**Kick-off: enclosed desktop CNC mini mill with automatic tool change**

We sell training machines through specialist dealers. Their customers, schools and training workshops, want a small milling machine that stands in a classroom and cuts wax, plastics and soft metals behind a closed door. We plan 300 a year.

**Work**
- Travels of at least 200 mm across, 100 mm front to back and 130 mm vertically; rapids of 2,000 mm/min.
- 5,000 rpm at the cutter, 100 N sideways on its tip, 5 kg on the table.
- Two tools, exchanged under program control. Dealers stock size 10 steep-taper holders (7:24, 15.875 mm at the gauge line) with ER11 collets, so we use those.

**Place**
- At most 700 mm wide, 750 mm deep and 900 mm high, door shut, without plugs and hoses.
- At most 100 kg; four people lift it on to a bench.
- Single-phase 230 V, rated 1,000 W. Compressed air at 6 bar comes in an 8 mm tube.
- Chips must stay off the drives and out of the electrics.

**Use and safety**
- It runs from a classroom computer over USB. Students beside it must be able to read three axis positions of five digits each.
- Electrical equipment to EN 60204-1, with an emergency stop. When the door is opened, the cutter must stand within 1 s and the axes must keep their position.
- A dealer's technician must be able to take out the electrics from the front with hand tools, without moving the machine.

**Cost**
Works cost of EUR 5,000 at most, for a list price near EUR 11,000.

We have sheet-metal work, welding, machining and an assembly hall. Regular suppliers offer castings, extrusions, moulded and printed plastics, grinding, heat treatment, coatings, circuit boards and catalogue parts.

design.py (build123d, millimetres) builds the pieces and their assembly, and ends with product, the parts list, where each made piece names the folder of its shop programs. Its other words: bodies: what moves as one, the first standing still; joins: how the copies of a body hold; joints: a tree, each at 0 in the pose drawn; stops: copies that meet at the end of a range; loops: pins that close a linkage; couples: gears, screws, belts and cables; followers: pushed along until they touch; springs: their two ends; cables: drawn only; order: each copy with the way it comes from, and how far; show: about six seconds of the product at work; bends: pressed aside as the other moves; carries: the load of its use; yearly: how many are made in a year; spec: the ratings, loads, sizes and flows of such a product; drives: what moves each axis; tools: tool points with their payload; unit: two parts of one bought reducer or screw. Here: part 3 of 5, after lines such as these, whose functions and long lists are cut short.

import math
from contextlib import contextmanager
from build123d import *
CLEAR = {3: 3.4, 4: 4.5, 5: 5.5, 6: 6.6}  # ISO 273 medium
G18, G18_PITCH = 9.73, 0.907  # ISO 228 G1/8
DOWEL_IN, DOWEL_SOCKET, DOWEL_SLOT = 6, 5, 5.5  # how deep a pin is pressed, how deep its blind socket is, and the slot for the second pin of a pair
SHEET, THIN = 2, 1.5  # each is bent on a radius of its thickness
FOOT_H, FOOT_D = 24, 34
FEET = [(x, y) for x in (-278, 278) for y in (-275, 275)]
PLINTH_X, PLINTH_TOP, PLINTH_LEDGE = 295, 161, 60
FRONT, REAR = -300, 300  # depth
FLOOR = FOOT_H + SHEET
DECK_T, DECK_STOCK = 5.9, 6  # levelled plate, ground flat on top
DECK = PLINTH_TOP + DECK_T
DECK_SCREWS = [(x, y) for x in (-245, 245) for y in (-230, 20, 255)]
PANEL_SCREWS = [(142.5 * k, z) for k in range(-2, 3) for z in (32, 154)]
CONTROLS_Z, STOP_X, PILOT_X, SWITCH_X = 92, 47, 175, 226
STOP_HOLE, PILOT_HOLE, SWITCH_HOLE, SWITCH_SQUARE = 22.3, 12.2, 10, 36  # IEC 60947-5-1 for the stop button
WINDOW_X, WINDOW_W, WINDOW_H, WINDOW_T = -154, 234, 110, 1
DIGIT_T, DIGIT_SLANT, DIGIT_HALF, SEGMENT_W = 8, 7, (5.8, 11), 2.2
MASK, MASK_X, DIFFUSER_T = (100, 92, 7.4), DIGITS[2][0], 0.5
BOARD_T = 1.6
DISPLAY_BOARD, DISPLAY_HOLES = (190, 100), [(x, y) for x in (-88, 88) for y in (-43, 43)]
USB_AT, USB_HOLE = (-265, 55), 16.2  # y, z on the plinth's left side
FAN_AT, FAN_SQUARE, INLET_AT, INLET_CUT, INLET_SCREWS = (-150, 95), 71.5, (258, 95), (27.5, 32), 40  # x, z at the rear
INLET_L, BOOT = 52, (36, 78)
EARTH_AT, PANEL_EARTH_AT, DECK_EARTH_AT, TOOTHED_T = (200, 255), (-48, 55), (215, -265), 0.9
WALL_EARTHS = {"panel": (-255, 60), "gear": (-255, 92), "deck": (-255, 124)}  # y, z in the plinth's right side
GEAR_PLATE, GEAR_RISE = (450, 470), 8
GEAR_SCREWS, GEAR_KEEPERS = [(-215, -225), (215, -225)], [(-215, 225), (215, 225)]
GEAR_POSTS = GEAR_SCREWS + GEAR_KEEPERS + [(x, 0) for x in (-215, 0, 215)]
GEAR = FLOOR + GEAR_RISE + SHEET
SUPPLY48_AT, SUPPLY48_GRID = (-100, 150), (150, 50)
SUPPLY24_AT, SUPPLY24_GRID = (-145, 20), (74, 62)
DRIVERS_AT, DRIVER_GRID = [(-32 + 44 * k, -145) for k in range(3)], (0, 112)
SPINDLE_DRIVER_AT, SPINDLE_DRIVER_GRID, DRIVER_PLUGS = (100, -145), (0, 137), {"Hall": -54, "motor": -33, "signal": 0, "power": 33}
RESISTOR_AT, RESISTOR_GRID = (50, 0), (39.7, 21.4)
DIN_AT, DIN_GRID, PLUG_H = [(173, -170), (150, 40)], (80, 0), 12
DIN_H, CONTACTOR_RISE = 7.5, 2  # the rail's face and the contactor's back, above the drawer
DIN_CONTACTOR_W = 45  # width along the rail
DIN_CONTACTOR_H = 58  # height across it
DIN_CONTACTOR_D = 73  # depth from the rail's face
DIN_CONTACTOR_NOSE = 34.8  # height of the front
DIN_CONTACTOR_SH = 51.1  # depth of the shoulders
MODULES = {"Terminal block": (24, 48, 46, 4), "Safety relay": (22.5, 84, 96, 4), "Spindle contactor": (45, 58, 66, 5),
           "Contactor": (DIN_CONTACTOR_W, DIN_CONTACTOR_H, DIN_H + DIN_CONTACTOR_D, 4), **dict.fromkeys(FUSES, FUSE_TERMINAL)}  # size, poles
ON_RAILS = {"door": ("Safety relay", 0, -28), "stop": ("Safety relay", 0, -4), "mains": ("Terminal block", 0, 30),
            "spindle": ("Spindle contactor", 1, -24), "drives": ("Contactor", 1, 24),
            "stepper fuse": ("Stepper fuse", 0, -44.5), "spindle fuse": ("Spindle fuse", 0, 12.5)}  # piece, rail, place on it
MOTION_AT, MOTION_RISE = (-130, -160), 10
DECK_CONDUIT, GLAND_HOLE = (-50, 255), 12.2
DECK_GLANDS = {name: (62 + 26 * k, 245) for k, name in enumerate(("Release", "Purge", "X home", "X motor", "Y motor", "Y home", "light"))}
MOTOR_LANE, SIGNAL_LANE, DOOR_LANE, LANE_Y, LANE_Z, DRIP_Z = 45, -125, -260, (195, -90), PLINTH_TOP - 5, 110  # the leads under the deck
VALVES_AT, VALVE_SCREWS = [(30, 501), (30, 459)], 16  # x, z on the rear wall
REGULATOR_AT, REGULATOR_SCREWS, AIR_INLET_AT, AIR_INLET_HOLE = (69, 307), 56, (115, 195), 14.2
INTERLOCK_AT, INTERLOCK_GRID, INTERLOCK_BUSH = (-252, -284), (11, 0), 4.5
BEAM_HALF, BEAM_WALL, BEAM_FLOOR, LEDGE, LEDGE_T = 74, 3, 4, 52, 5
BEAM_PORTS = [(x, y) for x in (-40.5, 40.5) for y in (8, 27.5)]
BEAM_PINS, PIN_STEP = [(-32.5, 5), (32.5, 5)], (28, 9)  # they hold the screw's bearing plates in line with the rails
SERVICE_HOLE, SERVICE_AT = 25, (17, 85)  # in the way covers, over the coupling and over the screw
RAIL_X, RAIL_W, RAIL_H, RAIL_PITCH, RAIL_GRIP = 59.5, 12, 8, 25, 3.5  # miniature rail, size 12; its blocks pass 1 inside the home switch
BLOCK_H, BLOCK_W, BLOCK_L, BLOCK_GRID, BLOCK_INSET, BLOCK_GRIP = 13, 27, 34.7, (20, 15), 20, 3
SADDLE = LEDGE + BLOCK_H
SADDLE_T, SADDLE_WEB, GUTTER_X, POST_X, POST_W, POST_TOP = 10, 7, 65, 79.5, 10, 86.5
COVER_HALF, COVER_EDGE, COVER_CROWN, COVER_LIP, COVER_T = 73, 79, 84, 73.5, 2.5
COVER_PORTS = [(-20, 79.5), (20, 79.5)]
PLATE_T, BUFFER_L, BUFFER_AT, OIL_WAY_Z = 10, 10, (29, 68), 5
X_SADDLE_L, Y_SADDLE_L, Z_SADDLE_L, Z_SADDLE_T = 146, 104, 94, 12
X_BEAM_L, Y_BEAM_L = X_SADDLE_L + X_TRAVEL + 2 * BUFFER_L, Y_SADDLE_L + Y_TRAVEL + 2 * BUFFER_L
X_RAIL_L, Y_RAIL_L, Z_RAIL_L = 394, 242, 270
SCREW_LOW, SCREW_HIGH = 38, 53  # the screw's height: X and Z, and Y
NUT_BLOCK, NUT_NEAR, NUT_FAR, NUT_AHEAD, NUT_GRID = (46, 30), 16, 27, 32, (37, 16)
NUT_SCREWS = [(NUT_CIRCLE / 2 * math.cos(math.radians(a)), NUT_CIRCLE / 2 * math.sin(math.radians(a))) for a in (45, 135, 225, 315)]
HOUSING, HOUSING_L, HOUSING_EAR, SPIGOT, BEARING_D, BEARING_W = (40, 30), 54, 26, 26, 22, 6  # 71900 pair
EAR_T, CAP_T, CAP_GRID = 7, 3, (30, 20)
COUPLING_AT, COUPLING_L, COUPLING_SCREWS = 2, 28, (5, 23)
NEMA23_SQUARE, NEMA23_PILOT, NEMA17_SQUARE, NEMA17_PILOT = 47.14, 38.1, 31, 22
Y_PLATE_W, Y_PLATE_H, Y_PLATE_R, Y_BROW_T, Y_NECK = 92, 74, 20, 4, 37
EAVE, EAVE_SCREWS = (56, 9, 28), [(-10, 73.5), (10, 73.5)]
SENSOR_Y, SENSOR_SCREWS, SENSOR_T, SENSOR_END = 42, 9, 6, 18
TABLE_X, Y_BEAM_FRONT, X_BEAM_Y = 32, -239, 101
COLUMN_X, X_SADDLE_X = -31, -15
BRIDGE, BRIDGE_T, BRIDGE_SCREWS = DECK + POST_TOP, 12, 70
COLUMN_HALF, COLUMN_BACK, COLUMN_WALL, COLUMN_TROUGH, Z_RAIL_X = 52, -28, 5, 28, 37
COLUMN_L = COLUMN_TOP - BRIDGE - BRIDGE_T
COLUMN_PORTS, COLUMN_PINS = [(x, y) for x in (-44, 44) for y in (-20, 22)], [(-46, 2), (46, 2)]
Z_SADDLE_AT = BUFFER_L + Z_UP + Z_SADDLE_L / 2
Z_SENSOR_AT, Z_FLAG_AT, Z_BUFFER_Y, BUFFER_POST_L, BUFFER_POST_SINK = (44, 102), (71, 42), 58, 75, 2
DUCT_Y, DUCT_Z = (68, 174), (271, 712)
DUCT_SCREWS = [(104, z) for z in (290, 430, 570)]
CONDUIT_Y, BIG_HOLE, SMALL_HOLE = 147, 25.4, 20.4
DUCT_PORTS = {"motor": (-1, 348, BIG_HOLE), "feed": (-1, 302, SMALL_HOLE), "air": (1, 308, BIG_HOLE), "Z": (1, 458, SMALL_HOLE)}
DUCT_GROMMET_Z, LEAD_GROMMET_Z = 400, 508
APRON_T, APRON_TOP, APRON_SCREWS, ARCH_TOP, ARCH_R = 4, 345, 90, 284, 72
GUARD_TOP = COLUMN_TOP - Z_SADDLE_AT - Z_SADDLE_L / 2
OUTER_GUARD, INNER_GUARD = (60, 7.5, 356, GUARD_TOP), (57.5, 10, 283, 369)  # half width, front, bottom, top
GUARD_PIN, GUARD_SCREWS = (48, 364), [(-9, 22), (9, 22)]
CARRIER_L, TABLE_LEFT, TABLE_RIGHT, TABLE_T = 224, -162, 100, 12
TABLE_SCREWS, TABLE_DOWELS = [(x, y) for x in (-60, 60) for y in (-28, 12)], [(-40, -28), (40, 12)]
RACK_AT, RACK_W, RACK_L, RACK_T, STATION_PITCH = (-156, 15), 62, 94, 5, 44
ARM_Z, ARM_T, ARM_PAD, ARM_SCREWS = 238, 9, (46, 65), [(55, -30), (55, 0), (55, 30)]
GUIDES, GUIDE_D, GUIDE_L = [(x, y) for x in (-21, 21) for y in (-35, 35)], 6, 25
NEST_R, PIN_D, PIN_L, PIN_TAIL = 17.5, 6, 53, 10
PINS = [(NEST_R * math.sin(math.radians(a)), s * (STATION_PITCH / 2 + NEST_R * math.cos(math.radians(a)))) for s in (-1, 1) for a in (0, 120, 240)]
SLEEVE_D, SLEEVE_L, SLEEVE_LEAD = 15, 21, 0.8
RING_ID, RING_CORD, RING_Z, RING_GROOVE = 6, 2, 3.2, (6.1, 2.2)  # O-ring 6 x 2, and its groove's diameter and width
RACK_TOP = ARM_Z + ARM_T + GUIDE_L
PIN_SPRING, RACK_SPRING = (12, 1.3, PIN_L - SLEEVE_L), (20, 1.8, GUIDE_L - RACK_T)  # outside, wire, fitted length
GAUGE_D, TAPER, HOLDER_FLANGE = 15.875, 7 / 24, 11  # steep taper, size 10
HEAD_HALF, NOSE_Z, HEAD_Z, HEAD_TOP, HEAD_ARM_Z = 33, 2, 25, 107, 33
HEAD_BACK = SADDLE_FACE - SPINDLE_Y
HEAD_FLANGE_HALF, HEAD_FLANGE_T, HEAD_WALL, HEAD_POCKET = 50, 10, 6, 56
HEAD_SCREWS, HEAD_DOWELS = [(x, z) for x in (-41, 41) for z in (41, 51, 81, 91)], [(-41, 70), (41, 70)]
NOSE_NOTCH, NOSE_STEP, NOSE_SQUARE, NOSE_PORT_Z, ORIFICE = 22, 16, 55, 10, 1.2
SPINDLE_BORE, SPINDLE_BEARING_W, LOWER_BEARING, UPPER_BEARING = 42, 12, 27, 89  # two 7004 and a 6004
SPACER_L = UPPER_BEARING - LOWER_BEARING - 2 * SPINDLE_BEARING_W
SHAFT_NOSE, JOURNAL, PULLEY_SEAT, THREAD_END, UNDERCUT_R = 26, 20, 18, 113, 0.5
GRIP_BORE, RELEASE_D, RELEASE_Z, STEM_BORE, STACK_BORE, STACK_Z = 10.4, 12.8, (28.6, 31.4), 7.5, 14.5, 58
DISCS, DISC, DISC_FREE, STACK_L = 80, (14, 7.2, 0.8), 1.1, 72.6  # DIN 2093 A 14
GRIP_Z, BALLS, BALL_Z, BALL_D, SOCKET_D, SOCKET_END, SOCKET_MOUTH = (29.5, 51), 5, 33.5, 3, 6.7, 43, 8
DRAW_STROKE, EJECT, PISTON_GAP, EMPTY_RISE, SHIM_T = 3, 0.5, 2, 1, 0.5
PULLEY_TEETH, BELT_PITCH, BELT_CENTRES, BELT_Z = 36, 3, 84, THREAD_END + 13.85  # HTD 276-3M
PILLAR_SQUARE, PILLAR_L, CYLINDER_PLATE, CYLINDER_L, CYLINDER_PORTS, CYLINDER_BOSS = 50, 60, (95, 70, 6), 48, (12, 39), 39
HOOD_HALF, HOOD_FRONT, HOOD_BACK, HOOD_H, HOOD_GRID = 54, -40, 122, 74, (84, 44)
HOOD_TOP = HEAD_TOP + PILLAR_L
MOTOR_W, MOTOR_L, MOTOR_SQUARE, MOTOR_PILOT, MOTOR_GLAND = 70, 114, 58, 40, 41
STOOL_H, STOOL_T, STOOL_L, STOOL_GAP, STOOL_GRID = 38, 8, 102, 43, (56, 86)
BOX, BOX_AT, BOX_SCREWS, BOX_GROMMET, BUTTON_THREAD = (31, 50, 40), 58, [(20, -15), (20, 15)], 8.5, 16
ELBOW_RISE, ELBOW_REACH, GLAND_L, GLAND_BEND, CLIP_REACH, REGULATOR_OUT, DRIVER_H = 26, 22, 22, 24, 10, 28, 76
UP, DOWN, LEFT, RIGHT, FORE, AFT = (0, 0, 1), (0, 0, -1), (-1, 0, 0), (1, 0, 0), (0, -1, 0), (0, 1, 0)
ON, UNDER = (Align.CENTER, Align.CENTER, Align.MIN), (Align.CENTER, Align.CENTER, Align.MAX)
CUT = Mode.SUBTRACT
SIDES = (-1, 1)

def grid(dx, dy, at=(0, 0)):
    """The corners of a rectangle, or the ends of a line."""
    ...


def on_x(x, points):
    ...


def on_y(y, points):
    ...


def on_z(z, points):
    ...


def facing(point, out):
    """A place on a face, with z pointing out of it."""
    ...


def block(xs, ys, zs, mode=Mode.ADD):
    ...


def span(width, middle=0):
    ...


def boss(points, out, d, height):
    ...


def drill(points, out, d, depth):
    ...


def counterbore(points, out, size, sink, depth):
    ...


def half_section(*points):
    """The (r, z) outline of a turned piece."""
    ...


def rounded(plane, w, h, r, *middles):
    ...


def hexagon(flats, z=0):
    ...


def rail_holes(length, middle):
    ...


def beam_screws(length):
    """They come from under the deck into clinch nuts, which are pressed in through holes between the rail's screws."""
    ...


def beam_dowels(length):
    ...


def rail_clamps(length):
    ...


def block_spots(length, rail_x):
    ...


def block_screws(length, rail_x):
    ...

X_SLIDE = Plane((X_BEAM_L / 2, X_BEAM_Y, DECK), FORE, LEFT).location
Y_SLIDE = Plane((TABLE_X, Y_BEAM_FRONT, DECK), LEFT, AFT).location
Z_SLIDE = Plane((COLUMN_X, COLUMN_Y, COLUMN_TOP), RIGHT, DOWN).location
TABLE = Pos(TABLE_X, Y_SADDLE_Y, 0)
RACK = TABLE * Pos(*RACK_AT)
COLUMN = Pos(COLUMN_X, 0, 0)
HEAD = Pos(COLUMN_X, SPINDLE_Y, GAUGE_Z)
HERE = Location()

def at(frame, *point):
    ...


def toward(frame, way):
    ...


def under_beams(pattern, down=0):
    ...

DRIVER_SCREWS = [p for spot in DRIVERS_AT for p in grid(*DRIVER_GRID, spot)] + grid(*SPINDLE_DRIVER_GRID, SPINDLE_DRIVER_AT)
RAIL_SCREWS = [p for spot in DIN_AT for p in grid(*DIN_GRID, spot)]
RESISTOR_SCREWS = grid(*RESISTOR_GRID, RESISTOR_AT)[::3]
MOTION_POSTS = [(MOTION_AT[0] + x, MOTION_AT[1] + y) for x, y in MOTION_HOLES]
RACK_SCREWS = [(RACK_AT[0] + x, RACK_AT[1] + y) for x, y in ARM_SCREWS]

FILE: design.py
def make_brake_resistor():
    feet = grid(*RESISTOR_GRID)[::3]
    with BuildPart() as resistor:
        Box(49, 14, 15, align=ON)
        extrude(rounded(Plane.XY, 9, 8, 1, *feet), 2.5)
        boss([(-35, 0, 8)], RIGHT, 4, 70)
        drill(on_z(0, feet), DOWN, 3.2, 2.5)
    return resistor.part


def make_din_rail():
    length = span(DIN_GRID[0] + 20)
    with BuildPart() as bar:  # EN 60715, 35 x 7.5
        block(length, span(27), (0, DIN_H))
        block(length, span(35), (DIN_H - 1, DIN_H))
        block(length, span(25), (1, DIN_H), CUT)
        drill(on_z(0, grid(*DIN_GRID)), DOWN, CLEAR[4], 1)
    return bar.part


def pole_x(width, poles):
    return [width / poles * (k - (poles - 1) / 2) for k in range(poles)]


def din_module(width, length, height, poles):
    with BuildPart() as case:
        block(span(width), span(length), (4, height - 20))
        block(span(width), span(length - 30), (4, height))
        block(span(width), span(35), (DIN_H - 1, DIN_H), CUT)
        block(span(width), span(34), (4, 7), CUT)
        boss([(x, s * (length / 2 - 7), height - 20) for x in pole_x(width, poles) for s in SIDES], UP, 4.5, 1)
    return case.part


def make_din_contactor_case():
    UP = (Align.CENTER, Align.CENTER, Align.MIN)
    return Box(DIN_CONTACTOR_W, DIN_CONTACTOR_H, DIN_CONTACTOR_SH + 5.5, align=UP) + Box(DIN_CONTACTOR_W, DIN_CONTACTOR_NOSE, DIN_CONTACTOR_D + 5.5, align=UP) - Box(DIN_CONTACTOR_W + 2, 32, 5.5, align=UP) - Pos(0, 0, 4.3) * Box(DIN_CONTACTOR_W + 2, 35.2, 1.2, align=UP) - [Pos(0, y * DIN_CONTACTOR_H / 2, 0.55 * DIN_CONTACTOR_SH + 5.5) * Box(0.5 * min(DIN_CONTACTOR_W, 18), 16, 8) for y in (-1, 1)]


def rail_plug(piece):
    width, _, _, poles = MODULES[piece]
    with BuildPart() as plug:
        Box(width, 12, PLUG_H, align=ON)
        block(span(4), (6, 8), (0, 9))  # key
        drill([(x, 0, 0) for x in pole_x(width, poles)], DOWN, 4.5, 1)
    return plug.part


def make_inlet_boot():
    w, h = INLET_CUT[0] - 0.7, INLET_CUT[1] - 0.7
    with BuildPart() as boot:
        extrude(rounded(Plane.XY.offset(-BOOT[0]), w + 3, h + 3, 1.5), BOOT[0] - BOOT[1])
        Box(w, h, BOOT[1] - 1.5, align=UNDER, mode=CUT)
        drill([(0, 3, -BOOT[1])], DOWN, 18, 1.5)
    return boot.part


def make_boot_tie():
    w, h = INLET_CUT[0] + 2.3, INLET_CUT[1] + 2.3
    with BuildPart() as tie:
        extrude(rounded(Plane.XY, w + 2, h + 2, 2.5), 2.5)
        block(span(5), (h / 2, h / 2 + 4), (-1, 3.5))
        extrude(rounded(Plane.XY, w, h, 1.5), 2.5, mode=CUT)
    return tie.part


def make_mains_inlet():
    with BuildPart() as inlet:
        extrude(rounded(Plane.XY, 50, 36, 6), 3)
        Box(INLET_CUT[0] - 0.7, INLET_CUT[1] - 0.7, INLET_L, align=UNDER)
        extrude(rounded(Plane.XY.offset(3), 24, 16, 2.5, (0, 5)), -17, mode=CUT)
        block(span(22), span(7, -10), (2, 3), CUT)  # fuse drawer
        for x, y in ((-7, 3), (0, 7), (7, 3)):
            block(span(2, x), span(4, y), (-INLET_L - 8, -2))
        drill(on_z(3, grid(INLET_SCREWS, 0)), UP, CLEAR[3], 3)
    return inlet.part


def make_fan_frame():
    with BuildPart() as frame:
        extrude(rounded(Plane.XY, 80, 80, 4), 25)
        drill([(0, 0, 0)], DOWN, 76.4, 25)
        Cylinder(17.5, 3, align=ON)
        Cylinder(4, 15, align=ON)
        Box(78, 4, 3, align=ON)
        Box(4, 78, 3, align=ON)
        drill(on_z(0, grid(FAN_SQUARE, FAN_SQUARE)), DOWN, 4.3, 25)
    return frame.part


def make_fan_rotor():
    with BuildPart() as wheel:
        boss([(0, 0, 3.5)], UP, 35, 20)
        with PolarLocations(26, 7):
            with Locations(Location((0, 0, 13.5), (50, 0, 0))):
                Box(21, 1.2, 20)
        drill([(0, 0, 3.5)], DOWN, 8.1, 11.5)
    return wheel.part


def earth_tag(size):
    with BuildPart() as tag:
        Cylinder(size + 0.5, 1, align=ON)
        block((0, 16), span(5), (0, 1))
        block((8, 16), span(5), (0, 5))
        drill([(0, 0, 0)], DOWN, size + 0.2, 1)
    return tag.part


def make_earth_stud():
    with BuildPart() as stud:
        Cylinder(2, 12, align=ON)
        chamfer(stud.edges().sort_by(Axis.Z)[-1], 0.45)
    return stud.part


def make_cable_gland():
    with BuildPart() as body:  # its seal is drawn open; the cap nut closes it on the lead
        extrude(hexagon(15), 3.5)
        revolve(half_section((0, -13), (6, -13), (6, 6), (7.3, 6), (7.3, 17), (5.5, 20), (0, 20)))
        extrude(hexagon(15, 6), 9)
        drill([(0, 0, 20)], UP, 7.1, 33)
    return body.part


def make_harness_clip():
    with BuildPart() as clip:
        Box(50, 16, 10, align=ON)
        block(span(47), span(16), (1, 9), CUT)
    return clip.part


def gland(size, conduit):
    with BuildPart() as body:
        extrude(hexagon(conduit + 5), 6)
        revolve(half_section((0, -10), (size / 2, -10), (size / 2, 0), (conduit / 2 + 2, 0), (conduit / 2 + 2, GLAND_L - 2), (conduit / 2 + 1, GLAND_L), (0, GLAND_L)))
        drill([(0, 0, -10)], DOWN, size - 5, 40)
        drill([(0, 0, GLAND_L)], UP, conduit + 0.4, 12)
    return body.part


def make_bent_gland():
    mouth = (-GLAND_BEND - 16, 0, 6 + GLAND_BEND)
    with BuildPart() as body:
        extrude(hexagon(24), 6)
        Cylinder(10, 10, align=UNDER)
        drill([(0, 0, 6)], UP, 15, 16)
        with BuildSketch(Plane.XY.offset(6)):
            Circle(10)
            Circle(7.5, mode=CUT)
        revolve(axis=Axis((-GLAND_BEND, 0, 6), FORE), revolution_arc=90)
        boss([mouth], RIGHT, 23, 16)
        for d, depth in ((15, 16), (19.4, 12)):
            drill([mouth], LEFT, d, depth)
    return body.part


def grommet(hole, wall):
    r = hole / 2
    with BuildPart() as body:
        revolve(half_section((r - 2, 2), (r + 2, 2), (r + 3, 0), (r, 0), (r, -wall), (r + 1.5, -wall), (r - 0.5, -wall - 2), (r - 2, -wall - 2)))
    return body.part


def make_lead_bush():
    r = INTERLOCK_BUSH / 2
    with BuildPart() as bush:
        revolve(half_section((1.6, -5), (r, -5), (r, 0), (5, 0), (5, 3), (1.6, 3)))
    return bush.part


def make_cable_clip():
    with BuildPart() as clip:
        block((-CLIP_REACH, 6), span(12), (0, 1))
        boss([(-CLIP_REACH, -6, 4.7)], AFT, 9.2, 12)
        drill([(-CLIP_REACH, 6, 4.7)], AFT, 7.2, 12)
        drill([(0, 0, 0)], DOWN, CLEAR[4], 1)
    return clip.part


def make_elbow_stud():
    with BuildPart() as stud:
        extrude(hexagon(14), 9)
        Cylinder(4.5, 16, align=ON)
        Cylinder(G18 / 2, 6, align=UNDER)
        drill([(0, 0, 16)], UP, 5, 22)
    return stud.part


def swivel(*sides):
    """The body of a push-in elbow, or with both sides of a branch tee."""
    with BuildPart() as body:
        boss([(0, 0, 9)], UP, 14, 9)
        boss([(0, 0, 9)], UP, 12.5, ELBOW_RISE - 2.5)
        fillet(body.edges().sort_by(Axis.Z)[-1], 3)
        for s in sides:
            for start, d, length in ((0, 11.5, ELBOW_REACH), (8, 14.5, ELBOW_REACH - 11), (ELBOW_REACH - 1.5, 14, 1.5)):
                boss([(s * start, 0, ELBOW_RISE)], (s, 0, 0), d, length)
        drill([(0, 0, 9)], DOWN, 9, 7)
        drill([(0, 0, 9)], DOWN, 5, ELBOW_RISE - 7)
        for s in sides:
            for d, depth in ((8.2, 14), (3.8, ELBOW_REACH)):
                drill([(s * ELBOW_REACH, 0, ELBOW_RISE)], (s, 0, 0), d, depth)
    return body.part


def valve(*outlets):
    ports = [(0, 7), *[(x, 0) for x in outlets]]
    with BuildPart() as body:
        block(span(56), span(27), (0, 18))
        boss(on_z(18, ports), UP, 13, 10)  # push-in ports
        drill(on_z(28, ports), UP, 8.2, 12)
        counterbore(on_z(18, grid(VALVE_SCREWS, 0)), UP, 3, 2, 18)
        drill([(18, -13.5, 9)], FORE, G18, 8)
    return body.part


def make_valve_coil():
    with BuildPart() as coil:
        block((28, 40), span(22), (0, 18))
        extrude(rounded(Plane.XY, 38, 29, 3, (59, 0)), 22)
        boss([(78, 0, 11)], RIGHT, 16, 7)
    return coil.part


def make_silencer():
    with BuildPart() as body:
        revolve(half_section((0, -6), (G18 / 2, -6), (G18 / 2, 0), (4.5, 3), (4, 14), (0, 14)))
        extrude(hexagon(12), 3)
    return body.part


def make_regulator():
    """Its origin is on the wall, level with the ports."""
    with BuildPart() as body:
        extrude(rounded(Plane.XY.offset(-15), 40, 40, 5, (0, -REGULATOR_OUT)), 32)
        block(span(REGULATOR_SCREWS + 12), (-2, 0), (15, 29))
        block(span(30), (-REGULATOR_OUT, 0), (15, 17))
        boss([(0, -REGULATOR_OUT, 17)], UP, 28, 20)
        boss([(0, -REGULATOR_OUT, -15)], DOWN, 36, 9)
        drill([(0, -REGULATOR_OUT, -24)], DOWN, 32, 8)
        drill(on_y(0, grid(REGULATOR_SCREWS, 0, (0, 22))), AFT, CLEAR[4], 2)
        for s in SIDES:
            drill([(s * 20, -REGULATOR_OUT, 0)], (s, 0, 0), G18, 8)
    return body.part


def make_filter_bowl():
    with BuildPart() as bowl:
        revolve(half_section((16, -16), (16, -70), (10, -80), (4, -82), (4, -92), (0, -92), (0, -79), (9, -77), (14, -69), (14, -16)))
    return bowl.part


# ---------------------------------------------------------------- where each copy goes, in the order of assembly
# Screws in the drives, the spindle, the drawbar, the rack and the door go in with medium threadlocker; air fittings with sealant.
PLACES, BODIES, JOINS, STEPS, SCREW_SIZES = {}, {"frame": []}, [], [[]], {}
STANDARDS = {"Cap": "ISO4762", "Button": "ISO7380", "Sunk": "ISO10642", "Set": "ISO4026"}


def place(piece, body, *spots):
    """Adds copies of a piece to a body, and gives their names."""
    known = PLACES.setdefault(piece, [])
    names = [f"{piece}-{len(known) + k + 1}" for k in range(len(spots))]
    known.extend(spots)
    BODIES.setdefault(body, []).extend(names)
    return names

def put(names, way=UP, travel=40, frame=HERE, **how):
    STEPS[-1].append({"put": names, "from": toward(frame, way), "travel": travel, **how} if STEPS[-1] else {"put": names})
    return names


def fit(piece, body, frame, points=((0, 0, 0),), out=UP, travel=30):
    """Copies that stand on a face and come straight onto it."""
    return put(place(piece, body, *[frame * facing(p, out) for p in points]), out, travel, frame)


def screws(head, size, length, body, frame, points, out, clear=2):
    piece = f"{head} screw M{size}x{length}"
    SCREW_SIZES[piece] = f"{STANDARDS[head]} M{size}x{length}"
    return fit(piece, body, frame, points, out, length + clear)


def join(how, names, others):
    JOINS.extend([name, other, how] for name, other in zip(names, others * len(names)))


def dowels(host, body, frame, points, out):
    pins = place("Dowel", body, *[frame * facing(p, out) * Pos(0, 0, -DOWEL_IN) for p in points])
    join("press", put(pins, out, 12, frame), host)


def clinch(host, size, body, frame, points, out, travel=5):
    join("press", fit(f"Clinch nut M{size}", body, frame, points, out, travel), host)


@contextmanager
def group(name, way=UP, travel=60, frame=HERE, path=()):
    """A sub-assembly that is built on the bench. It comes straight in, or by a path that is given from its place outward."""
    STEPS.append([])
    yield
    steps = STEPS.pop()
    way_in = {"path": [toward(frame, move) for move in path]} if path else {"from": toward(frame, way), "travel": travel}
    STEPS[-1] += [{"group": name, "steps": steps}, {"put": [f"@{name}"], **(way_in if STEPS[-1] else {})}]


def bearing(kind, fixed, turning, shaft, frame, z, way, travel):
    spot = frame * Pos(0, 0, z)
    inner = place(f"{kind} inner ring", turning, spot)
    put(inner + place(f"{kind} outer ring", fixed, spot), way, travel, frame)
    join("press", inner, shaft)


def fit_guides(axis, fixed, moving, frame, rail_x, rail_l, rail_at, saddle_l, saddle_at, clamps=()):
    for s in reversed(SIDES):
        runners = place(f"{axis} rail block", moving, *[frame * Pos(s * rail_x, LEDGE, saddle_at + z) for _, z in block_spots(saddle_l, 0)])
        put(place(f"{axis} rail", fixed, frame * Pos(s * rail_x, LEDGE, rail_at)), AFT, 20, frame)
        if clamps and s > 0:
            fit("Rail clamp", fixed, frame, on_y(LEDGE, clamps), AFT, 20)
        screws("Cap", 3, 8, fixed, frame, [(s * rail_x, LEDGE + RAIL_GRIP, z) for z in rail_holes(rail_l, rail_at)], AFT)
        for runner in reversed(runners):
            put([runner], DOWN, saddle_at + saddle_l / 2, frame)


def fit_drive(axis, fixed, moving, frame, height, length, saddle_at, ears):
    """Ball screw, bearings, housing, motor plate, coupling and stepper: one cartridge."""
    line, turning = frame * Pos(0, height, 0), f"{axis} screw"
    nut_at, motor, housing = line * Pos(0, 0, saddle_at + NUT_AHEAD), line * Pos(0, 0, -PLATE_T), line * Rot(0, 0, ears)
    flange = nut_at * Pos(0, 0, -NUT_BLOCK[1] / 2)
    with group(f"{axis} drive", frame=frame, path=[(0, 0, -DOWEL_SOCKET), (0, 60, 0)]):
        screw = place(f"{axis} ball screw", turning, housing)
        put(screw + place(f"{axis} ball nut", moving, flange))
        put(place("Nut block", moving, nut_at * Rot(0, 0, 180 * (height == SCREW_HIGH))), UP, length - saddle_at, line)
        screws("Button" if axis == "Z" else "Cap", 4, 16, moving, flange, on_z(-10, NUT_SCREWS), DOWN)  # low heads leave the top buffer its stroke
        with_cap = HOUSING_L - 10
        put(place("Bearing cap", fixed, housing * Pos(0, 0, HOUSING_L)), DOWN, with_cap, line)
        for k in (1, 2):
            bearing("Thrust bearing", fixed, turning, screw, line, HOUSING_L - k * BEARING_W, DOWN, with_cap)
        fit("Screw lock nut", turning, line, [(0, 0, HOUSING_L - 2 * BEARING_W)], DOWN)
        put(place("Bearing housing", fixed, housing), DOWN, with_cap, line)
        screws("Button", 3, 8, fixed, housing, on_z(HOUSING_L + CAP_T, grid(*CAP_GRID)), UP)
        bearing("Floating bearing", fixed, turning, screw, line, length, UP, 10)
        put(place("Small coupling" if axis == "Y" else "Large coupling", turning, housing * Pos(0, 0, COUPLING_AT)), DOWN, 40, line)
        with group(f"{axis} motor and plate", DOWN, 30, line):
            put(place(f"{axis} motor plate", fixed, frame))
            unit = place(f"{axis} motor", fixed, motor) + place(f"{axis} motor rotor", turning, motor * Rot(0, 0, ears))
            if axis == "Y":
                put(unit, DOWN, 30, line)
                screws("Cap", 3, 10, fixed, line, on_z(-3.5, grid(NEMA17_SQUARE, NEMA17_SQUARE)), UP)
            else:
                put(unit + (place("Z brake", fixed, motor) if axis == "Z" else []), DOWN, 30, line)
                screws("Cap", 4, 12, fixed, motor, on_z(-5, grid(NEMA23_SQUARE, NEMA23_SQUARE)), DOWN)
        screws("Button", 5, 12 if axis == "Y" else 16, fixed, housing, on_z(EAR_T, grid(2 * HOUSING_EAR, 0)), UP)
        flats = (2 if axis == "Y" else 3.5, 3.5)
        screws("Set", 4, 6, turning, housing, [(0, flat + 6, COUPLING_AT + z) for flat, z in zip(flats, COUPLING_SCREWS)], AFT)
        fit("Buffer", fixed, frame, on_z(0, [BUFFER_AT]), UP, 8)
        point, out = {"X": ((-28.2, 0, -50), LEFT), "Y": ((0, -21.15, -34), FORE), "Z": ((28.2, 0, -81), RIGHT)}[axis]
        fit(f"{axis} motor plug", fixed, motor, [point], out, 10)


def fit_saddle(axis, moving, frame, rail_x, length, thickness):
    if axis == "Z":
        with group("Z saddle and guard", FORE):
            plate = put(place("Z saddle", moving, frame))
            dowels(plate, moving, HEAD, on_y(HEAD_BACK, HEAD_DOWELS), FORE)
            screws("Cap", 4, 6, moving, frame, on_x(COLUMN_HALF - 0.5, [Z_FLAG_AT]), RIGHT)
            put(place("Outer guard", moving, COLUMN), DOWN, 20)
            screws("Button", 3, 8, moving, COLUMN, on_z(GUARD_TOP - THIN, GUARD_SCREWS), DOWN)
    else:
        plate = put(place(f"{axis} saddle", moving, frame), AFT, 30, frame)
    screws("Cap", 3, 6, moving, frame, on_y(SADDLE + BLOCK_GRIP, block_screws(length, rail_x)), AFT)
    screws("Sunk", 4, 16 if axis == "Y" else 20, moving, frame, on_y(SADDLE + thickness, grid(*NUT_GRID, (0, NUT_AHEAD))), AFT)
    return plate


def fit_home_switch(body, spot):
    fit("Home switch", body, spot, travel=10)
    screws("Cap", 3, 6, body, spot, on_z(SENSOR_T - 3, grid(SENSOR_SCREWS, 0)), UP)


def fit_slide(axis, moving, frame, height, length, rail_l, saddle_l, saddle_at, bridge):
    """A whole axis, which is aligned and run on the bench."""
    bed = put(place(f"{axis} beam", "frame", frame))
    clinch(bed, 5, "frame", frame, on_y(BEAM_FLOOR, beam_screws(length)), AFT, LEDGE)
    for z, out in ((0, DOWN), (length, UP)):
        dowels(bed, "frame", frame, on_z(z, BEAM_PINS), out)
    fit_home_switch("frame", frame * HOME_SPOT)
    fit_guides(axis, "frame", moving, frame, RAIL_X, rail_l, length / 2, saddle_l, saddle_at, rail_clamps(length))
    fit_drive(axis, "frame", moving, frame, height, length, saddle_at, 0)
    screws("Cap", 4, 16, "frame", frame, on_z(4 - PLATE_T, BEAM_PORTS), DOWN)
    end = frame * Pos(0, 0, length)
    fit(f"{axis} end plate", "frame", end, travel=12)
    screws("Cap", 4, 16, "frame", end, on_z(PLATE_T - 4, BEAM_PORTS), UP)
    fit("Buffer", "frame", end, on_z(0, [BUFFER_AT]), DOWN, 8)
    middle = frame * Pos(0, 0, saddle_at)
    plate = fit_saddle(axis, moving, middle, RAIL_X, saddle_l, SADDLE_T)
    dowels(plate, moving, middle, on_y(POST_TOP, grid(2 * POST_X, 0, (0, bridge))), AFT)
    put(place(f"{axis} way cover", "frame", frame))
    screws("Sunk", 3, 16, "frame", end, on_z(PLATE_T, COVER_PORTS), UP)
    if axis == "Y":
        screws("Button", 3, 10, "frame", frame, on_z(-Y_BROW_T, COVER_PORTS), DOWN)
    else:
        screws("Sunk", 3, 16, "frame", frame, on_z(-PLATE_T, COVER_PORTS), DOWN)
        screws("Cap", 4, 6, "frame", end, [(0, COVER_CROWN, OIL_WAY_Z)], AFT)
        put(place("Motor eave", "frame", frame * Pos(0, 0, -PLATE_T)))
        screws("Cap", 3, 20, "frame", frame, on_z(-PLATE_T - 10, EAVE_SCREWS), DOWN)
    fit("Service plug", "frame", frame, [(0, COVER_CROWN, z) for z in SERVICE_AT], AFT, 10)


def fit_tool(body, frame):
    _, collet, _, cutter = (put(place(piece, body, frame), DOWN) for piece in ("Tool holder", "Collet", "Collet nut", "End mill"))
    join("clamp", cutter, collet)
    fit("Pull stud", body, frame)


def fit_swivel(kind, body, spot):
    stud, head = put(place(f"{kind} stud", body, spot) + place(kind, body, spot), UP, 10, spot)
    join("press", [head], [stud])  # as sold it is captive and swivels on an O-ring


def fit_through(piece, lock, body, spot, wall):
    """A threaded body from outside, and its nut from inside."""
    fit(piece, body, spot, travel=25)
    fit(lock, body, spot, [(0, 0, -wall)], DOWN, 22)


def fit_earth_stud(host, spot):
    join("press", put(place("Earth stud", "frame", spot * Pos(0, 0, -SHEET)), DOWN, 15, spot), host)


def fit_earth_tag(spot):
    """One lead to a stud. The paint is masked under the toothed washer, and the nut locks itself."""
    for piece, z in (("Toothed washer M4", 0), ("Earth tag M4", TOOTHED_T), ("Lock nut M4", TOOTHED_T + 1)):
        fit(piece, "frame", spot, [(0, 0, z)], travel=15)


HOME_SPOT = facing((-BEAM_HALF, SENSOR_Y, SENSOR_END), LEFT)
PANEL = facing((0, FRONT, 0), FORE)
READOUT, STOP, PILOT, SWITCH = (PANEL * Pos(x, CONTROLS_Z) for x in (WINDOW_X, STOP_X, PILOT_X, SWITCH_X))
PANEL_EARTH, DECK_EARTH = PANEL * facing((*PANEL_EARTH_AT, -SHEET), DOWN), facing((*DECK_EARTH_AT, PLINTH_TOP), DOWN) * Rot(0, 0, -90)
EARTHS = {"inlet": Pos(*EARTH_AT, FLOOR)} | {name: facing((PLINTH_X - SHEET, *spot), LEFT) * Rot(0, 0, 90) for name, spot in WALL_EARTHS.items()}
INLET, GEAR_TOP = facing((INLET_AT[0], REAR - SHEET - 3, INLET_AT[1]), AFT), Pos(0, 0, GEAR)  # the inlet's flange, 3 thick, lies inside the rear sheet
WALL = REAR - SHEET
REGULATOR = Pos(REGULATOR_AT[0], WALL, REGULATOR_AT[1])
VALVES = [facing((x, WALL, z), FORE) for x, z in VALVES_AT]
STOOL = HEAD * Pos(0, BELT_CENTRES, HEAD_TOP)
MOTOR = STOOL * facing((0, 0, STOOL_H), DOWN)
CYLINDER = HEAD * Pos(0, 0, HOOD_TOP + CYLINDER_PLATE[2])
BUTTON_BOX = HEAD * Pos(-HEAD_HALF, 0, BOX_AT)
POST_Z = RACK_TOP + PIN_SPRING[2]
STORED_Z = POST_Z + SLEEVE_L + HOLDER_FLANGE
HANDS = {-1: "left", 1: "right"}


def din(job, pole, side):
    """A terminal of a module on the rails; side -1 is its front."""
    piece, rail_number, x = ON_RAILS[job]
    width, length, height, poles = MODULES[piece]
    shoulder = DIN_H + DIN_CONTACTOR_SH if piece == "Contactor" else height - 19
    return at(Pos(*DIN_AT[rail_number], GEAR), x + pole_x(width, poles)[pole], side * (length / 2 - 7), shoulder)


def din_plug(job, along=0, rise=PLUG_H):
    first, last = din(job, 0, -1), din(job, -1, -1)
    return (first[0] + last[0]) / 2 + along, first[1], first[2] - 1 + rise


def driver_plug(k, which, along=0, rise=PLUG_H):
    x, y = [*DRIVERS_AT, SPINDLE_DRIVER_AT][k]
    return x - 5, y + DRIVER_PLUGS[which] + along, GEAR + DRIVER_H + rise


def build_plinth():
    plinth = put(place("Plinth", "frame", HERE))
    for x, y in FEET:
        STEPS[-1].append({"put": place("Clinch nut M5", "frame", Pos(x, y, FLOOR)), "path": [(0, 0, 20), (-x / 2, 0, 0), (0, 0, PLINTH_TOP)]})
        join("press", STEPS[-1][-1]["put"], plinth)
    clinch(plinth, 5, "frame", HERE, on_z(PLINTH_TOP - SHEET, DECK_SCREWS), DOWN, 30)
    clinch(plinth, 3, "frame", HERE, on_y(FRONT + 2 * SHEET, PANEL_SCREWS), AFT)
    clinch(plinth, 4, "frame", HERE, on_y(REAR, grid(FAN_SQUARE, FAN_SQUARE, FAN_AT)), AFT)  # fan and inlet are screwed on from inside
    clinch(plinth, 3, "frame", HERE, on_y(REAR, grid(INLET_SCREWS, 0, INLET_AT)), AFT)
    join("press", put(place("Plate standoff", "frame", *[Pos(p) for p in on_z(FOOT_H, GEAR_POSTS)]), DOWN, 15), plinth)
    put(place("Foot", "frame", *[Pos(x, y, FOOT_H) for x, y in FEET]), DOWN)
    screws("Button", 5, 12, "frame", HERE, on_z(FOOT_H - 6, FEET), DOWN)
    fan = facing((FAN_AT[0], WALL, FAN_AT[1]), FORE)
    put(place("Fan frame", "frame", fan) + place("Fan rotor", "fan", fan), FORE)
    screws("Button", 4, 30, "frame", fan, on_z(25, grid(FAN_SQUARE, FAN_SQUARE)), UP)
    for spot in EARTHS.values():
        fit_earth_stud(plinth, spot)
    put(place("Mains inlet", "frame", INLET), FORE, 70)
    inlet_screws = place("Button screw M3x8", "frame", *[INLET * facing(p, DOWN) for p in on_z(0, grid(INLET_SCREWS, 0))])
    STEPS[-1].append({"put": inlet_screws, "path": [(0, -80, 0), (-30, 0, 0), (0, 2 * FRONT, 0)]})  # clear of the inlet's body, and out through the front opening
    boot = put(place("Inlet boot", "frame", INLET), FORE, 30)
    join("press", boot, ["Mains inlet-1"])
    join("press", put(place("Boot tie", "frame", INLET * Pos(0, 0, -BOOT[0] - 8)), FORE, 40), boot)  # pulled tight into the rubber
    for name in ("inlet", "gear"):
        fit_earth_tag(EARTHS[name])
    fit_through("USB socket", "Nut M16", "frame", facing((-PLINTH_X, *USB_AT), LEFT), SHEET)
    fit("Plate keeper", "frame", GEAR_TOP, on_z(-SHEET, GEAR_KEEPERS))
    with group("gear plate", path=[(0, -20, 0), (0, 0, 8), (0, FRONT - GEAR_PLATE[1] / 2, 0)]):
        build_drawer()
    screws("Cap", 4, 8, "frame", GEAR_TOP, on_z(0, GEAR_SCREWS), UP)


def build_drawer():
    drawer = put(place("Gear plate", "frame", GEAR_TOP))
    clinch(drawer, 4, "frame", GEAR_TOP, on_z(-SHEET, DRIVER_SCREWS + RAIL_SCREWS), DOWN)
    clinch(drawer, 3, "frame", GEAR_TOP, on_z(-SHEET, RESISTOR_SCREWS), DOWN)
    join("press", put(place("Board standoff", "frame", *[GEAR_TOP * Pos(p) for p in on_z(-SHEET, MOTION_POSTS)]), DOWN, 15), drawer)
    fit("Motor supply", "frame", GEAR_TOP * Pos(*SUPPLY48_AT))
    screws("Button", 4, 6, "frame", GEAR_TOP, on_z(-SHEET, grid(*SUPPLY48_GRID, SUPPLY48_AT)), DOWN)
    fit("Control supply", "frame", GEAR_TOP * Pos(*SUPPLY24_AT))
    screws("Button", 3, 5, "frame", GEAR_TOP, on_z(-SHEET, grid(*SUPPLY24_GRID, SUPPLY24_AT)), DOWN)
    fit("Stepper driver", "frame", GEAR_TOP, on_z(0, DRIVERS_AT))
    fit("Spindle driver", "frame", GEAR_TOP * Pos(*SPINDLE_DRIVER_AT))
    screws("Cap", 4, 8, "frame", GEAR_TOP, on_z(3, DRIVER_SCREWS), UP)
    fit("Stepper driver plug", "frame", HERE, [driver_plug(k, which, rise=0) for k in range(3) for which in ("signal", "power")])
    for piece, which in (("Spindle signal plug", "signal"), ("Spindle driver plug", "power")):
        fit(piece, "frame", HERE, [driver_plug(3, which, rise=0)])
    fit("Brake resistor", "frame", GEAR_TOP * Pos(*RESISTOR_AT))
    screws("Cap", 3, 6, "frame", GEAR_TOP, on_z(2.5, RESISTOR_SCREWS), UP)
    rails = fit("DIN rail", "frame", GEAR_TOP, on_z(0, DIN_AT))
    screws("Button", 4, 6, "frame", GEAR_TOP, on_z(1, RAIL_SCREWS), UP)
    for piece, k, x in ON_RAILS.values():
        join("snap", fit(piece, "frame", GEAR_TOP * Pos(*DIN_AT[k]) * Pos(x, 0, CONTACTOR_RISE if piece == "Contactor" else 0)), [rails[k]])
    fit("Motion board", "frame", GEAR_TOP * Pos(*MOTION_AT, MOTION_RISE))
    screws("Button", 3, 6, "frame", GEAR_TOP, on_z(MOTION_RISE + BOARD_T, MOTION_POSTS), UP)


def build_deck():
    with group("deck and slides"):
        deck = put(place("Deck", "frame", HERE))
        dowels(deck, "frame", HERE, under_beams(beam_dowels), UP)
        for spot in DECK_GLANDS.values():
            fit_through("Cable gland", "Gland nut", "frame", Pos(*spot, DECK), DECK_T)
        fit_through("Bent gland", "Nut M20", "frame", Pos(*DECK_CONDUIT, DECK), DECK_T)
        join("glue", fit("Lead bush", "frame", HERE, on_z(PLINTH_TOP, [INTERLOCK_AT]), DOWN), deck)
        clips = [facing((x, y, PLINTH_TOP), DOWN) for x in (MOTOR_LANE, SIGNAL_LANE) for y in (-65, 130)]
        clips += [facing((x, DOOR_LANE, PLINTH_TOP), DOWN) * Rot(0, 0, 90) for x in (-150, 100)]
        join("glue", put(place("Harness clip", "frame", *clips), DOWN, 10), deck)
        for piece, z in (("Toothed washer M4", 0), ("Earth tag M4", TOOTHED_T), ("Toothed washer M4", TOOTHED_T + 1)):
            fit(piece, "frame", DECK_EARTH, [(0, 0, z)])
        screws("Cap", 4, 8, "frame", DECK_EARTH, [(0, 0, 2 * TOOTHED_T + 1)], UP)
        with group("Y slide"):
            fit_slide("Y", "table", Y_SLIDE, SCREW_HIGH, Y_BEAM_L, Y_RAIL_L, Y_SADDLE_L, Y_BEAM_L / 2, 0)
        with group("X slide"):
            fit_slide("X", "column", X_SLIDE, SCREW_LOW, X_BEAM_L, X_RAIL_L, X_SADDLE_L, X_BEAM_L / 2 - X_SADDLE_X, X_SADDLE_X - COLUMN_X)
        screws("Cap", 5, 16, "frame", HERE, under_beams(beam_screws, DECK_T), DOWN)
    screws("Cap", 5, 14, "frame", HERE, on_z(DECK, DECK_SCREWS), UP)


def close_plinth():
    """The leads from above are plugged in through the front opening, and the panel goes on last."""
    plugs = [("Stepper driver plug", driver_plug(k, "motor", rise=0)) for k in range(3)] + [("Spindle driver plug", driver_plug(3, "motor", rise=0))]
    plugs += [("Spindle Hall plug", driver_plug(3, "Hall", rise=0))]
    plugs += [(f"{ON_RAILS[job][0]} plug", din_plug(job, rise=0)) for job in ("door", "stop", "mains")]
    for piece, point in plugs:
        STEPS[-1].append({"put": place(piece, "frame", Pos(point)), "path": [(0, 0, 10), (0, FRONT / 2, 0)]})
    for name in ("deck", "panel"):
        fit_earth_tag(EARTHS[name])
    with group("front panel", FORE):
        panel = put(place("Front panel", "frame", PANEL * Pos(0, 0, -SHEET)))
        join("press", put(place("Clinch standoff", "frame", *[READOUT * facing(p, DOWN) for p in on_z(0, DISPLAY_HOLES)]), FORE, 12), panel)
        fit_earth_stud(panel, PANEL_EARTH)
        fit_earth_tag(PANEL_EARTH)
        with group("display", AFT, 20):
            board = put(place("Display board", "frame", READOUT * Pos(0, 0, -DIGIT_T - BOARD_T)))
            mask = fit("Light mask", "frame", READOUT * Pos(0, 0, -DIGIT_T))
            join("glue", mask, board)
            join("glue", fit("Diffuser", "frame", READOUT * Pos(0, 0, MASK[2] - DIGIT_T)), mask)
        screws("Button", 3, 6, "frame", READOUT, on_z(-DIGIT_T - BOARD_T, DISPLAY_HOLES), DOWN)
        join("glue", fit("Readout window", "frame", READOUT), panel)
        fit("Stop legend", "frame", STOP)
        put(place("Stop button", "frame", STOP) + place("Stop head", "stop button", STOP), FORE)
        fit("Nut M22", "frame", STOP, [(0, 0, -SHEET)], DOWN)
        put(place("Stop contacts", "frame", STOP), AFT)
        put(place("Pilot lamp", "frame", PILOT) + place("Pilot lens", "frame", PILOT), FORE)
        fit("Nut M12", "frame", PILOT, [(0, 0, -SHEET)], DOWN)
        put(place("Switch plate", "frame", SWITCH) + place("Switch knob", "main switch", SWITCH * Rot(0, 0, 15)), FORE)
        put(place("Main switch", "frame", SWITCH), AFT)
        screws("Cap", 4, 10, "frame", SWITCH, on_z(-SHEET - 4, grid(SWITCH_SQUARE, SWITCH_SQUARE)), DOWN)
    screws("Button", 3, 6, "frame", HERE, on_y(FRONT, PANEL_SCREWS), FORE)


def build_table():
    carrier, top = TABLE * Pos(0, 0, BRIDGE), TABLE * Pos(0, 0, BRIDGE + BRIDGE_T)
    with group("carrier and rack"):
        put(place("Rack arm", "table", RACK * Pos(0, 0, ARM_Z)))
        fit("Rack spring", "table", RACK, on_z(ARM_Z + ARM_T, GUIDES))
        with group("rack plate and posts"):
            rack = put(place("Rack plate", "rack", RACK * Pos(0, 0, RACK_TOP)))
            join("press", fit("Rack bush", "rack", RACK, on_z(RACK_TOP, GUIDES), DOWN), rack)
            fit("Post spring", "rack", RACK, on_z(RACK_TOP, PINS))
            put([name for k, pin in enumerate(PINS, 1) for name in place("Rack post", f"post {k}", RACK * Pos(*pin, POST_Z))])
            fit("Post pin", "rack", RACK, on_z(RACK_TOP + PIN_L, PINS), UP, 70)
            fit("Nut M4", "rack", RACK, on_z(RACK_TOP - RACK_T, PINS), DOWN)
            fit("Post ring", "rack", RACK, on_z(RACK_TOP + PIN_L + RING_Z, PINS), UP, 15)
        fit("Rack guide", "table", RACK, on_z(ARM_Z + ARM_T, GUIDES), UP, 40)
        plate = fit("Table carrier", "table", carrier)
        screws("Cap", 5, 16, "table", top, on_z(-6, RACK_SCREWS), UP)
    screws("Cap", 5, 16, "table", top, on_z(-6, grid(2 * POST_X, BRIDGE_SCREWS)), UP)
    dowels(plate, "table", top, on_z(0, TABLE_DOWELS), UP)
    fit("Table", "table", top)
    screws("Cap", 5, 16, "table", top, on_z(TABLE_T - 6, TABLE_SCREWS), UP)


def build_column():
    foot, half = Pos(COLUMN_X, X_BEAM_Y, BRIDGE), COLUMN_HALF + SHEET
    with group("column"):
        column = put(place("Column", "column", Z_SLIDE))
        for z, out in ((0, DOWN), (COLUMN_L, UP)):
            dowels(column, "column", Z_SLIDE, on_z(z, COLUMN_PINS), out)
        fit_guides("Z", "column", "head", Z_SLIDE, Z_RAIL_X, Z_RAIL_L, Z_RAIL_L / 2 + 1, Z_SADDLE_L, Z_SADDLE_AT)
        fit_drive("Z", "column", "head", Z_SLIDE, SCREW_LOW, COLUMN_L, Z_SADDLE_AT, 90)
        screws("Cap", 6, 20, "column", Z_SLIDE, on_z(4 - PLATE_T, COLUMN_PORTS), DOWN)
        fit_home_switch("column", Z_SLIDE * facing((COLUMN_HALF, *Z_SENSOR_AT), RIGHT))
        with group("inner guard", DOWN, 130):
            put(place("Inner guard", "guard", COLUMN))
            for s in SIDES:
                screws("Cap", 3, 4, "guard", COLUMN, [(s * INNER_GUARD[0], *GUARD_PIN)], (s, 0, 0))
                fit("Nut M3", "guard", COLUMN, [(s * (INNER_GUARD[0] - THIN), *GUARD_PIN)], (-s, 0, 0), 8)
        with group("column foot", DOWN, 100):
            put(place("Column foot", "column", foot))
            apron = foot * facing((0, -POST_X - POST_W / 2, 0), FORE)
            fit("Column apron", "column", apron)
            screws("Sunk", 3, 10, "column", apron, on_z(APRON_T, grid(APRON_SCREWS, 0, (0, BRIDGE_T / 2))), UP)
            fit("Buffer post", "column", Z_SLIDE, [(0, Z_BUFFER_Y, COLUMN_L + BUFFER_POST_SINK)], DOWN)
            fit("Buffer", "column", Z_SLIDE, [(0, Z_BUFFER_Y, COLUMN_L + BUFFER_POST_SINK - BUFFER_POST_L)], DOWN)
        screws("Cap", 6, 20, "column", Z_SLIDE, on_z(COLUMN_L + BRIDGE_T - 6.5, COLUMN_PORTS), UP)
    screws("Cap", 5, 20, "column", foot, on_z(BRIDGE_T, grid(BRIDGE_SCREWS, 2 * POST_X)), UP, 160)
    fit_saddle("Z", "head", Z_SLIDE * Pos(0, 0, Z_SADDLE_AT), Z_RAIL_X, Z_SADDLE_L, Z_SADDLE_T)
    with group("column cover", AFT, 70):
        put(place("Column cover", "column", COLUMN))
        for side, z, d in DUCT_PORTS.values():
            kind = ("Large gland", "Nut M25") if d == BIG_HOLE else ("Small gland", "Nut M20")
            fit_through(*kind, "column", COLUMN * facing((side * half, CONDUIT_Y, z), (side, 0, 0)), SHEET)
        fit("Duct grommet", "column", COLUMN, [(0, DUCT_Y[1], DUCT_GROMMET_Z)], AFT)
        fit("Lead grommet", "column", COLUMN, [(half, CONDUIT_Y, LEAD_GROMMET_Z)], RIGHT)
    for s in SIDES:
        screws("Button", 4, 8, "column", COLUMN, on_x(s * half, DUCT_SCREWS), (s, 0, 0))

def build_head():
    turns = [Rot(0, 0, 360 * k / BALLS) for k in range(BALLS)]
    with group("head", FORE):
        put(place("Headstock", "head", HEAD))
        with group("spindle", DOWN, 150):
            shaft = put(place("Spindle shaft", "spindle", HEAD))
            with group("drawbar", DOWN, 150):
                with group("first tool"):  # the tool really goes in last, with the drawbar released
                    fit_tool("tool", HEAD)
                put(place("Gripper", "drawbar", HEAD))
                put(place("Drawbar", "drawbar", HEAD))
                for turn in turns:
                    put(place("Gripper ball", "drawbar", HEAD * turn * Pos((GRIP_BORE - BALL_D) / 2, 0, BALL_Z)), RIGHT, 8, turn)
            fit("Disc spring stack", "spindle", HEAD * Pos(0, 0, STACK_Z), travel=50)
            fit("Drawbar cap", "drawbar", HEAD * Pos(0, 0, STACK_Z + STACK_L))
            for k in (0, 1):
                bearing("Nose bearing", "head", "spindle", shaft, HEAD, LOWER_BEARING + k * SPINDLE_BEARING_W, UP, 140)
            fit("Inner spacer", "spindle", HEAD * Pos(0, 0, UPPER_BEARING - SPACER_L), travel=120)
            fit("Outer spacer", "head", HEAD * Pos(0, 0, UPPER_BEARING - SPACER_L), travel=120)
            bearing("Top bearing", "head", "spindle", shaft, HEAD, UPPER_BEARING, UP, 80)
            fit("Spindle lock nut", "spindle", HEAD * Pos(0, 0, UPPER_BEARING + SPINDLE_BEARING_W), travel=70)
        put(place("Nose cap", "head", HEAD), DOWN, 100)
        screws("Cap", 4, 16, "head", HEAD, on_z(NOSE_STEP, grid(NOSE_SQUARE, NOSE_SQUARE)), DOWN)
        fit("Spindle pulley", "spindle", HEAD * Pos(0, 0, THREAD_END), travel=50)
        screws("Set", 4, 5, "spindle", HEAD, [(PULLEY_SEAT / 2 + 4.5, 0, THREAD_END + 3.75)], RIGHT)
        fit("Motor stool", "head", STOOL)
        fit("Washer M5", "head", STOOL, on_z(STOOL_T, grid(*STOOL_GRID)))
        screws("Cap", 5, 16, "head", STOOL, on_z(STOOL_T + 1, grid(*STOOL_GRID)), UP)
        with group("spindle motor"):
            put(place("Spindle motor", "head", MOTOR) + place("Spindle motor rotor", "spindle rotor", MOTOR * Rot(0, 0, -90)))
            put(place("Motor pulley", "spindle rotor", HEAD * Pos(0, BELT_CENTRES, THREAD_END)), DOWN)
            screws("Set", 4, 6, "spindle rotor", HEAD, [(10.5, BELT_CENTRES, THREAD_END + 3.75)], RIGHT)
        screws("Cap", 5, 16, "head", MOTOR, on_z(-8, grid(MOTOR_SQUARE, MOTOR_SQUARE)), DOWN)
        STEPS[-1].append({"put": place("Belt", "head", HEAD * Pos(0, 0, BELT_Z)), "in_place": "wound"})  # slipped over the plain pulley
        fit("Pillar", "head", HEAD, on_z(HEAD_TOP, grid(PILLAR_SQUARE, PILLAR_SQUARE)))
        fit("Cylinder plate", "head", HEAD * Pos(0, 0, HOOD_TOP))
        with group("release cylinder"):
            body = place("Release cylinder", "head", CYLINDER)
            put(body + place("Piston", "piston", CYLINDER))
            fit("Push bolt shim", "piston", CYLINDER, [(0, 0, -8)], DOWN)  # picked so that the bolt stands PISTON_GAP over the cap
            fit("Push bolt", "piston", CYLINDER, [(0, 0, -8 - SHIM_T)], DOWN)
            put(place("Reed switch", "head", CYLINDER * Pos(-5, 29, 34), CYLINDER * Pos(5, 29, 30)))
            for z, tilt in zip(CYLINDER_PORTS, (35, 0)):
                fit_swivel("Elbow", "head", CYLINDER * facing((CYLINDER_BOSS, 0, z), RIGHT) * Rot(0, 0, 90 + tilt))
        screws("Cap", 6, 60, "head", CYLINDER, on_z(CYLINDER_L - 3, grid(PILLAR_SQUARE, PILLAR_SQUARE)), UP)
    screws("Cap", 4, 20, "head", HEAD, on_y(HEAD_BACK - HEAD_FLANGE_T, HEAD_SCREWS), FORE)
    with group("head cover", FORE, 170):
        hood = put(place("Head cover", "head", HEAD * Pos(0, 0, HOOD_TOP)))
        clinch(hood, 3, "head", HEAD, on_z(HOOD_TOP - THIN, grid(*HOOD_GRID)), DOWN)
    screws("Cap", 3, 10, "head", CYLINDER, on_z(0, grid(*HOOD_GRID)), UP)
    fit("Large gland", "head", MOTOR, [(-MOTOR_W / 2, 0, -MOTOR_GLAND)], LEFT)
    with group("release button", LEFT, 20):
        put(place("Button box", "head", BUTTON_BOX))
        fit("Box grommet", "head", BUTTON_BOX, [(-BOX[0] / 2, BOX[1] / 2, 0)], AFT, 10)
        spot = BUTTON_BOX * facing((-BOX[0] / 2, -BOX[1] / 2, 0), FORE)
        put(place("Release button", "head", spot) + place("Release button cap", "release button", spot), FORE)
    screws("Cap", 3, 25, "head", BUTTON_BOX, on_x(-20, BOX_SCREWS), LEFT)
    fit_swivel("Elbow", "head", HEAD * facing((HEAD_HALF, 0, NOSE_PORT_Z), RIGHT) * Rot(0, 0, 180))
    with group("second tool", UP, 70):
        fit_tool("stored tool", RACK * Pos(0, -STATION_PITCH / 2, STORED_Z))
